We supply growers, greenkeepers and pest controllers who clear pocket gophers and moles from their ground. We want our own reusable, spring-driven pincer trap that is set inside the animal's tunnel.

1. Volume is 60,000 a year. The aim is an ex-works cost of EUR 2.00 each.
2. When set, it must go into a tunnel 70 mm wide and 70 mm high with a levelled floor. The user clears a straight run of 160 mm.
3. Users carry forty or more at a time, so each may weigh 75 g at most.
4. A body 45 mm across must be able to walk in between the jaws.
5. The jaws must close on the body 50 to 80 mm behind the nose.
6. On a body 30 mm across, the grip at the jaw tips must be at least 18 N.
7. It must fire when the nose pushes with 3 N, and must not fire below 0.5 N.
8. Setting takes no tools and no more than 40 N from a finger in a thin glove. The hand must be out of the jaws' path while the spring is being loaded.
9. It must travel and be stored with no energy in it, and have no loose parts to lose in the field.
10. It lies in wet, gritty soil for weeks at a time and should last five seasons. Grit must not jam it, and there must be no coating to wear off.
11. The user ties it to a stake with 4 mm cord. We don't supply cord or stake.

Our shop does general light metalwork: presses, laser cutting, spot and TIG welding, wire and spring forming, turning, and hand assembly. Heat treatment, plating, plastic moulding and die casting are bought from local suppliers.

# The design

The grip sets the size of the spring. Tines long enough to reach round a 45 mm body put the moving tip about 39 mm from its pivot, so 18 N there needs 0.70 N m. That has to remain after the jaw has closed onto a 30 mm body, so the torque when set must be higher. I aim at about 1 N m.

**What 75 g and EUR 2 leave room for**

A sheet-steel base is the obvious start. At 60 x 130 x 1 mm it weighs 61 g, which leaves 14 g for jaws, spring and catch. It also needs a press tool and some way to fix the pivots. An open frame of bent wire does the same job, and its own loops can be the bearings. I therefore make everything from wire, with no screws, rivets or welds.

Two moving jaws would each travel less, but they need a second shaft and spring. That adds roughly 28 g to the 64 g this layout weighs, so it loses too. One jaw is part of the frame and the other swings over the top to meet it.

The wire is 301 stainless spring steel, left bare. Galvanised wire is cheaper, but the zinc would wear off in gritty eyes. The frame, shaft, trip rod and trigger are all 3.2 mm wire, about 700 mm in total, or 44 g. The same lengths in 4 mm would weigh 69 g and, with a 20 g spring, break the mass limit.

**Loading the spring away from the jaws**

If the spring were loaded by forcing the jaw open, the hand would be between the tines with nothing latched. I separate the two actions. The user swings the trip rod half down, opens the slack jaw onto its tail, which brings the rod's nub over the arm, and raises the trigger. Only then does a finger turn the spring's front leg, the winder, nearly a full turn and hook it on a post at the back. The post is 74 mm behind the jaws. Unhooked, the trap is slack for carrying.

The spring is a torsion coil round the shaft, behind the rear bearing. Between the bearings it would save length, but a 37 mm coil only fits there ahead of the trigger, and its winder and post would then stand in the animal's way. The 160 mm run has room for it behind.

The coil is 2 mm wire, 12.5 mm mean diameter and 16.6 turns when hooked. It is wound 315 degrees, of which I estimate 57 go into flexing the winder, shaft and frame. The coil's rate is 193,000 x 2^4 / (64 x 12.5 x 16.6) = 233 N mm/rad, and 258 degrees (4.5 rad) gives 1.05 N m. Closing onto a 30 mm body gives back about 69 degrees and leaves 0.82 N m, or 21 N at the tip. With half the turns, the same set torque would fall to about 0.66 N m, or 17 N, which is too little.

Bending stress is 32 x 1,050 / (pi x 2^3) = 1,340 MPa, and about 1,520 MPa at the inside of the coil. I allow 1,560 MPa in a coil that has not been preset. Hooking the winder on goes just past that, so the coil is preset. In 1.8 mm wire the nominal figure alone would be 1,830 MPa.

The winder hooks on about 37 mm from the axis. It has to go 11 degrees too far to hook, which takes 1.09 N m: 30 N beside the hook and 22 N at the handle's tip. At a 25 mm radius it would take 44 N.

**From 70 N at the jaw to a nose's push**

The open jaw has to be held against 1.05 N m. The catch bears on its arm 16 mm from the axis, on a sloping face, so it carries about 70 N. If the trigger held the arm directly, with its hook 9 mm above the hinge and the nose pushing 25 mm above it, even a friction coefficient of 0.2 would need 70 x 0.2 x 9/25 = 5 N. The limit is 3 N.

So a trip rod goes between them. Its short nub holds the arm 8.6 mm from the rod's pivot, and its tail reaches 73 mm back to the trigger's hook. The 8.5:1 lever leaves 8 N at the hook. The line of that force passes close to the trigger's hinge, so mainly friction keeps the trigger up. On its way off, the hook must also press the tail down 0.25 mm. Together I estimate 1.2 to 2.4 N at the arch.

The trigger is an arch across the tunnel, hinged 65.5 mm behind the jaws. Its face is 57 mm behind them at first touch and 69 mm when it lets go, 28 degrees later. It leans forward 7 mm when set, so it lets go before it meets the spring.

**Jaws and frame**

The fixed jaw has a 21 mm arm and a 23 mm tine. The moving one has 24 and 25 mm. Both tines lean outward, which leaves 53 mm between them at the height of the fixed tip. Bearing bores are 3.8 mm on the 3.2 mm shaft, to let grit out, and the rod's and trigger's eyes are 3.6 mm. Whether that is loose enough is to be tested, and more play given if they jam. The shaft ends in an eye for the cord, and the eye's return leg runs into the coil, where the spring's rear end drives it.

**Forming and closing up**

All five pieces come off CNC wire formers with standard bending pins, which suits 60,000 a year and saves press tools. Most bends in the 3.2 mm wire share one 1.7 mm inside radius. They are then tumbled and passivated. The spring is also stress relieved and preset. The only bought material is wire, in two sizes.

Some bends wait for assembly, because they are what holds the trap together. The steps are:

1. Close the trigger's feet on the frame's crossbar.
2. Wrap the trip rod's eye on the frame's front pin.
3. Slide the spring onto the shaft, pass the shaft through both bearings from behind, and bend its jaw in front.
4. Set, fire on a dummy behind a guard, adjust, and pack slack.

**Check against the brief**

- Volume and cost: not costed, so neither is shown. Wire prices, bought treatments and the forming and assembly times for 60,000 a year must be set against EUR 2.00 before release. The all-wire layout and the lack of press tools serve both.
- Tunnel: met, at 61 mm wide, 59 mm high and 136 mm long.
- Mass: met, 64 g.
- 45 mm body: met, 53 mm between the tines.
- Distance behind the nose: met, 57 to 69 mm.
- Grip: 21 N calculated, but open until the spring's rear bend is changed. Then to be tested on samples left set for a week, since the coil's stress margin is thin.
- Trip force: estimated 1.2 to 2.4 N, to be tested.
- Setting: met by calculation, 22 to 30 N, with the hand behind the trigger.
- No stored energy, no loose parts: met.
- Soil and five seasons: not met while an empty firing can bend the tines. Grit, wear and corrosion of the bare wire are to be tested.
- Cord: met, the eye is 5.4 mm clear.

Some weak spots stay open. There is no separate stop, so an empty firing puts (1.05 + 0.69)/2 x 1.87 rad = 1.6 J into the tines and can bend them. Pushed soil or a missed animal can fire it empty in any season, so before release the trap needs a stop that absorbs the blow without bending tines, arms or frame, and leaves room for a 45 mm body to walk in and a 30 mm one to be gripped, proved by repeated empty firings. Until then the trap should be fired only on a dummy. The model still lacks this stop. I estimate up to 820 MPa in the frame and 810 MPa in the shaft, about 0.68 of yield, where I would prefer 0.6. Under the same loads 3.4 mm wire would bring that to about 0.57 and the trap to about 70 g, so the wire size must be settled before release. The inside radius is only about half the wire's diameter, so the eyes need bend trials. The bend into the spring's rear end is tighter than the coil and carries the same torque, so its stress is higher still: about 1,830 MPa at the inside, well past the 1,560 I allow. It needs a wider bend, since enough less torque would take the grip below 18 N, and then a test. Once thrown, the rod's tail could stand about 80 mm high and will strike a 70 mm roof. The jaw should be free by then, but that needs testing in a real tunnel.

design.py (build123d, millimetres) builds the pieces and their assembly, and ends with product, the parts list, where each made piece names the folder of its shop programs. Its other words: bodies: what moves as one, the first standing still; joints: a tree, each at 0 in the pose drawn; after: joints that move first; holds_by: the pair that keeps a setting, or hand, or load; lifted: off the floor for this move; stops: copies that meet at the end of a range; followers: pushed along until they touch; springs: their two ends; order: each copy with the way it comes from, and how far; show: about six seconds of the product at work; set: formed after fitting; pushed: stays until it is moved on; yearly: how many are made in a year; spec: the ratings, loads, sizes and flows of such a product; turn: leaves its place by turning.

FILE: design.py
from math import asin, atan2, cos, degrees, radians, sin, tan

from build123d import *


# Places are measured from the shaft's axis, and rearward from the moving jaw; radii are to the wire's centre.
wire = 3.2
bend_r = 3.3  # about the wrap on its own diameter that this wire is sold to bear
bearing_play, eye_play = 0.6, 0.4  # bearings come off the former; eyes are closed on their pins
bearing_r, eye_r = wire + bearing_play / 2, wire + eye_play / 2

# Jaws
fixed_arm, fixed_y, fixed_tine, fixed_splay = 21, 1, 23, 22
moving_arm, moving_tine, moving_splay = 24, 25, 14
fixed_lean = 1.5  # its tip stands in the middle of the shaft's end play and stops the moving tine 5 mm from its end
jaw_rise = 4  # of the moving arm, when set

# Frame
front_eye_y, front_eye_pitch = 2.5, 3.5
neck_x, neck_y = 12, 8
pin_left, pin_right, pin_y, pin_z, nose_r = 14, 25, -8, -2, 4.5
crossbar_left, crossbar_right, crossbar_y = -12.5, 23.5, 65.5  # its end bends locate the trigger's feet
rear_eye_y, rear_eye_wrap = 74, 203
post_x, post_z, post_tip, post_lean = -10.5, 32, 10.5, 51

# Shaft
shaft_end, tether_eye_r, tether_eye_wrap = 121.5, 4.3, 220  # the eye is wider than the coil's bore, and grows with it
leg_spacing, return_leg_y = 6.4, 104  # the eye's return leg runs 8 mm past the tang into the coil

# Spring, measured from the middle of its front coil
spring_wire, spring_bend_r = 2, 3.2
coil_y = rear_eye_y + 2.8
coil_r, coil_angle = 6.25, 16 * 360 + 202
coil_pitch = spring_wire + 0.1  # close wound
tang, tang_r, tang_lead, tang_setback = 4.2, 2.8, 62, 0.7  # crosses the coil, over the return leg and under the shaft
tang_slope = degrees(asin((wire + spring_wire) / leg_spacing))  # at which it bears on both
wind, set_torque = 315, 1.05  # degrees from free to hooked, and N m; 0.82 stay on the animal and 0.69 shut
winder_leg = 39
handle = Vector(17, 20, 10.5)  # leans back over the coil to enter a tunnel
crank, handle_width = Vector(9, 3, 1.5), Vector(1, 0, -7)
catch, catch_tip = Vector(-12, -4.3, 33.5), Vector(-6, -7, 33.5)  # hooks under the post's bent top

# Trip rod, measured from the middle of its outer loop
rod_x = 21.5
rod_shifts = (0, 0, -1.1, -4, -3.5, -3.5)  # of each quarter turn along the pin
tail, tail_rise, tail_inset = 74.8, 7, 5.7  # ends 2 mm past the hook's dead centre
nub, nub_rise, nub_inset = 11.5, 20.4, 5.9

# Trigger, measured from the crossbar
arch_left, arch_right, arch_taper, arch_y, arch_z = -8, 20, 1, -7, 24.5  # leans forward, so that it lets go well short of the post
foot_wrap, foot_stub = 245, 0.8
hook_lean, hook_rise, hook_width = 26, 9.7, 7.5
hook_tip = Vector(-11, -2, -5)  # from the hook's upper corner

# Travel from the set position, in degrees
trigger_forward, trigger_release, trigger_back = -59, 28, 39
rod_down, rod_flipped, rod_round = -3, 150, 352
jaw_open, jaw_free, jaw_shut = -2, 25, 106.9

across = Plane.XZ  # angles run from +x up to +z
along = Plane.YZ  # angles run from +y up to +z


def point(place, where=(0, 0, 0)):
    return (place * Pos(where)).position


def polar(plane, radius, angle, height=0):
    return plane.from_local_coords((radius * cos(radians(angle)), radius * sin(radians(angle)), height))


def eye(plane, start, end, radius=eye_r, pitch=0):
    """Corners of a wire wrapped round the plane's axis from one angle to another, in about quarter turns."""
    count = round(abs(end - start) / 90)
    step = (end - start) / count
    turned = [step * (i + 0.5) for i in range(count)]
    return [polar(plane, radius / cos(radians(step / 2)), start + a, pitch * abs(a) / 360) for a in turned]


def frame_path():
    elbow = Vector(-fixed_arm, fixed_y, -bearing_r)
    rear_eye = eye(across.offset(-rear_eye_y), -90, rear_eye_wrap - 90, bearing_r)
    fall = (rear_eye[-1].X - post_x) * tan(radians(rear_eye_wrap - 180))
    crook = Vector(post_x, rear_eye_y, post_z)
    corners = [
        elbow + polar(across, fixed_tine, 90 + fixed_splay, fixed_lean), elbow,  # fixed jaw
        *eye(across.offset(-front_eye_y), -90, 270, bearing_r, -front_eye_pitch),  # front bearing
        Vector(neck_x, neck_y, -bearing_r),
        Vector(pin_left, pin_y, pin_z), Vector(pin_right, pin_y, pin_z),  # nose, the trip rod's pin
        Vector(crossbar_right, crossbar_y, -bearing_r),  # side rail
        Vector(crossbar_left, crossbar_y, -bearing_r), Vector(crossbar_left, rear_eye_y, -bearing_r),  # crossbar
        *rear_eye,  # rear bearing
        Vector(post_x, rear_eye_y, rear_eye[-1].Z - fall), crook,  # post
        crook + polar(across, post_tip, 90 + post_lean),
    ]
    with BuildLine() as path:
        FilletPolyline(corners, radius=[nose_r if p.X == pin_left else bend_r for p in corners[1:-1]])
    return path.wire()


def shaft_path():
    elbow = Vector(moving_arm, 0, 0)
    loop = eye(Plane.XY.shift_origin((-tether_eye_r, shaft_end - tether_eye_r, 0)), 0, tether_eye_wrap, tether_eye_r)
    run_in = (-leg_spacing - loop[-1].X) / tan(radians(tether_eye_wrap - 180))
    corners = [
        elbow + polar(across, moving_tine, 90 - moving_splay), elbow, Vector(),  # moving jaw
        *loop,  # tether eye
        Vector(-leg_spacing, loop[-1].Y - run_in, 0), Vector(-leg_spacing, return_leg_y, 0),  # return leg
    ]
    with BuildLine() as path:
        FilletPolyline(corners, radius=[tether_eye_r - 0.1 if p in loop else bend_r for p in corners[1:-1]])
    return path.wire()


def trip_rod_path():
    start, end = tail_rise - 90, nub_rise - 630
    with BuildLine() as path:
        FilletPolyline(
            polar(along, eye_r, start) + polar(along, tail, tail_rise, -tail_inset),  # tail
            *[corner + Vector(x, 0, 0) for corner, x in zip(eye(along, start, end), rod_shifts)],  # a turn and a half
            polar(along, eye_r, end) + polar(along, nub, nub_rise, -nub_inset),  # nub
            radius=bend_r)
    return path.wire()


def trigger_path(wrap=foot_wrap, lean=hook_lean):
    """With less wrap and lean, the same length of wire with its feet still open."""
    left, right = along.offset(arch_left), along.offset(arch_right)
    stub = foot_stub + eye_r * radians(foot_wrap - wrap)
    hook = Rot(lean, 0, 0) * Pos(arch_right, eye_r, hook_rise + eye_r * radians(hook_lean - lean))
    with BuildLine() as path:
        FilletPolyline(
            polar(left, eye_r, 180 + wrap) + polar(along, stub, 270 + wrap), *eye(left, 180 + wrap, 180),  # left foot
            (arch_left + arch_taper, arch_y, arch_z), (arch_right - arch_taper, arch_y, arch_z),  # arch
            *eye(right, 180, 360 + lean),  # right foot
            point(hook), point(hook, (-hook_width, 0, 0)), point(hook, hook_tip),
            radius=bend_r)
    return path.wire()


def spring_path():
    length = coil_pitch * coil_angle / 360
    rear, tang_angle = across.offset(-length), 180 - tang_slope
    start = tang_angle + tang_lead
    hook = polar(rear, -tang, tang_angle, -tang_setback), polar(rear, coil_r / cos(radians(tang_lead)), tang_angle), polar(rear, coil_r, start)
    coil = Plane(rear.origin, x_dir=polar(across, 1, start), z_dir=rear.z_dir) * Helix(coil_pitch, length, coil_r)
    quarters = round(coil_angle / 90)
    leg_root = polar(across, coil_r, start + coil_angle)
    knee = leg_root + polar(across, winder_leg, start + coil_angle + 90)
    tip = knee + handle + crank
    winder = leg_root, knee, knee + handle, tip, tip + handle_width, knee + handle + handle_width, catch, catch_tip
    return Wire([
        *FilletPolyline(hook, radius=tang_r).edges(),
        *[coil.trim(i / quarters, (i + 1) / quarters) for i in range(quarters)],
        *FilletPolyline(winder, radius=spring_bend_r).edges(),
    ])


def bent_wire(path, diameter=wire):
    with BuildPart() as piece:
        with BuildSketch(Plane(path @ 0, z_dir=path % 0)):
            Circle(diameter / 2)
        sweep(path=path, is_frenet=True)
    return piece.part


def make_frame():
    return bent_wire(frame_path())


def make_shaft():
    return bent_wire(shaft_path())


def make_trip_rod():
    return bent_wire(trip_rod_path())


def make_trigger():
    return bent_wire(trigger_path())


def make_spring():
    return bent_wire(spring_path(), spring_wire)


# The trap rests on the trigger's feet and the trip rod's eye, a little nose down.
tilt = degrees(atan2(pin_z + bearing_r, crossbar_y - pin_y))
trigger_place = Pos(0, crossbar_y, eye_r + wire / 2) * Rot(tilt, 0, 0)
frame_place = trigger_place * Pos(0, -crossbar_y, bearing_r)
shaft_place = frame_place * Rot(0, -jaw_rise, 0)
rod_place = frame_place * Pos(rod_x, pin_y, pin_z)
spring_place = shaft_place * Pos(-leg_spacing / 2, coil_y, 0)
rearward = polar(along, 1, tilt)

if __name__ == "__main__":
    assembly = Compound(children=[
        frame_place * make_frame(),  # Frame-1
        shaft_place * make_shaft(),  # Shaft-1
        spring_place * make_spring(),  # Spring-1
        rod_place * make_trip_rod(),  # Trip rod-1
        trigger_place * make_trigger(),  # Trigger-1
    ])

stainless = {"material": "stainless spring steel 301", "finish": "stainless steel"}

product = {
    "name": "Wire pincer gopher trap",
    "yearly": 60000,
    "pieces": {
        "Frame": {"folder": "frame", **stainless},
        "Shaft": {"folder": "shaft", "set": True, **stainless},
        "Trip rod": {"folder": "trip_rod", "set": True, **stainless},
        "Trigger": {"folder": "trigger", "set": True, **stainless},
        "Spring": {"folder": "spring", **stainless},
    },
    "bodies": {"frame": ["Frame-1"], "jaw": ["Shaft-1"], "rod": ["Trip rod-1"], "trigger": ["Trigger-1"]},
    "joints": [
        # The trigger tips back at any time; only its fall forward has to wait for the rod
        {"name": "trigger", "type": "hinge", "on": "frame", "moves": "trigger", "at": point(trigger_place), "axis": [-1, 0, 0],
         "range": [trigger_forward, trigger_back], "after": {"jaw": jaw_shut, "rod": rod_flipped}, "holds_by": ["Trigger-1", "Trip rod-1"]},
        {"name": "rod", "type": "hinge", "on": "frame", "moves": "rod", "at": point(rod_place), "axis": [1, 0, 0],
         "range": [rod_down, rod_round], "after": {"trigger": trigger_release, "jaw": jaw_shut}, "holds_by": "hand", "lifted": True},
        {"name": "jaw", "type": "hinge", "on": "frame", "moves": "jaw", "at": point(frame_place, (0, front_eye_y, 0)), "axis": -rearward,
         "range": [jaw_open, jaw_shut], "after": {"trigger": trigger_release}, "holds_by": ["Shaft-1", "Trip rod-1"]},
    ],
    "stops": [
        {"joint": "trigger", "at": trigger_forward, "between": ["Trigger-1", "Shaft-1"]},
        {"joint": "trigger", "at": trigger_back, "between": ["Trigger-1", "Spring-1"]},
        *[{"joint": "rod", "at": end, "between": ["Trip rod-1", "Frame-1"]} for end in (rod_down, rod_round)],
        *[{"joint": "jaw", "at": end, "between": ["Shaft-1", "Frame-1"]} for end in (jaw_open, jaw_shut)],
    ],
    # The hook first presses the tail down 0.25 mm, and once the jaw has thrown it the rod flies on by itself
    "followers": [{"joint": "rod", "between": ["Trip rod-1", "Shaft-1"], "pushed": True}],
    # The winder is also turned round the shaft by hand, and sprung past the post to hook or unhook it
    "springs": [{"copy": "Spring-1", "from": ["frame", point(spring_place, catch_tip)], "to": ["jaw", point(spring_place, spring_path() @ 0)]}],
    "order": [
        {"put": ["Frame-1"]},
        {"put": ["Trigger-1"], "path": [[0, 0, -18], [0, -14, 0], [0, 0, 40]]},
        {"put": ["Trip rod-1"], "path": [polar(along, -40, tail_rise + tilt, 3), [0, 0, -30]]},
        # The shaft goes in with its front straight. The spring goes in slack and is wound last, but is drawn wound
        {"group": "drive", "steps": [{"put": ["Shaft-1"]}, {"put": ["Spring-1"], "from": -rearward, "travel": 160}]},
        {"put": ["@drive"], "turn": {"at": point(frame_place), "axis": -rearward, "angle": 30}, "from": rearward, "travel": 140},
    ],
    "show": [
        {"move": {"trigger": trigger_release}, "seconds": 3},
        {"move": {"jaw": jaw_free}, "seconds": 1},
        {"move": {"jaw": jaw_shut, "rod": rod_flipped}, "seconds": 2},
    ],
    "spec": {"size": [61, None, None], "grams": 64, "loads": [{"joint": "jaw", "newton_metres": set_torque}]},
}
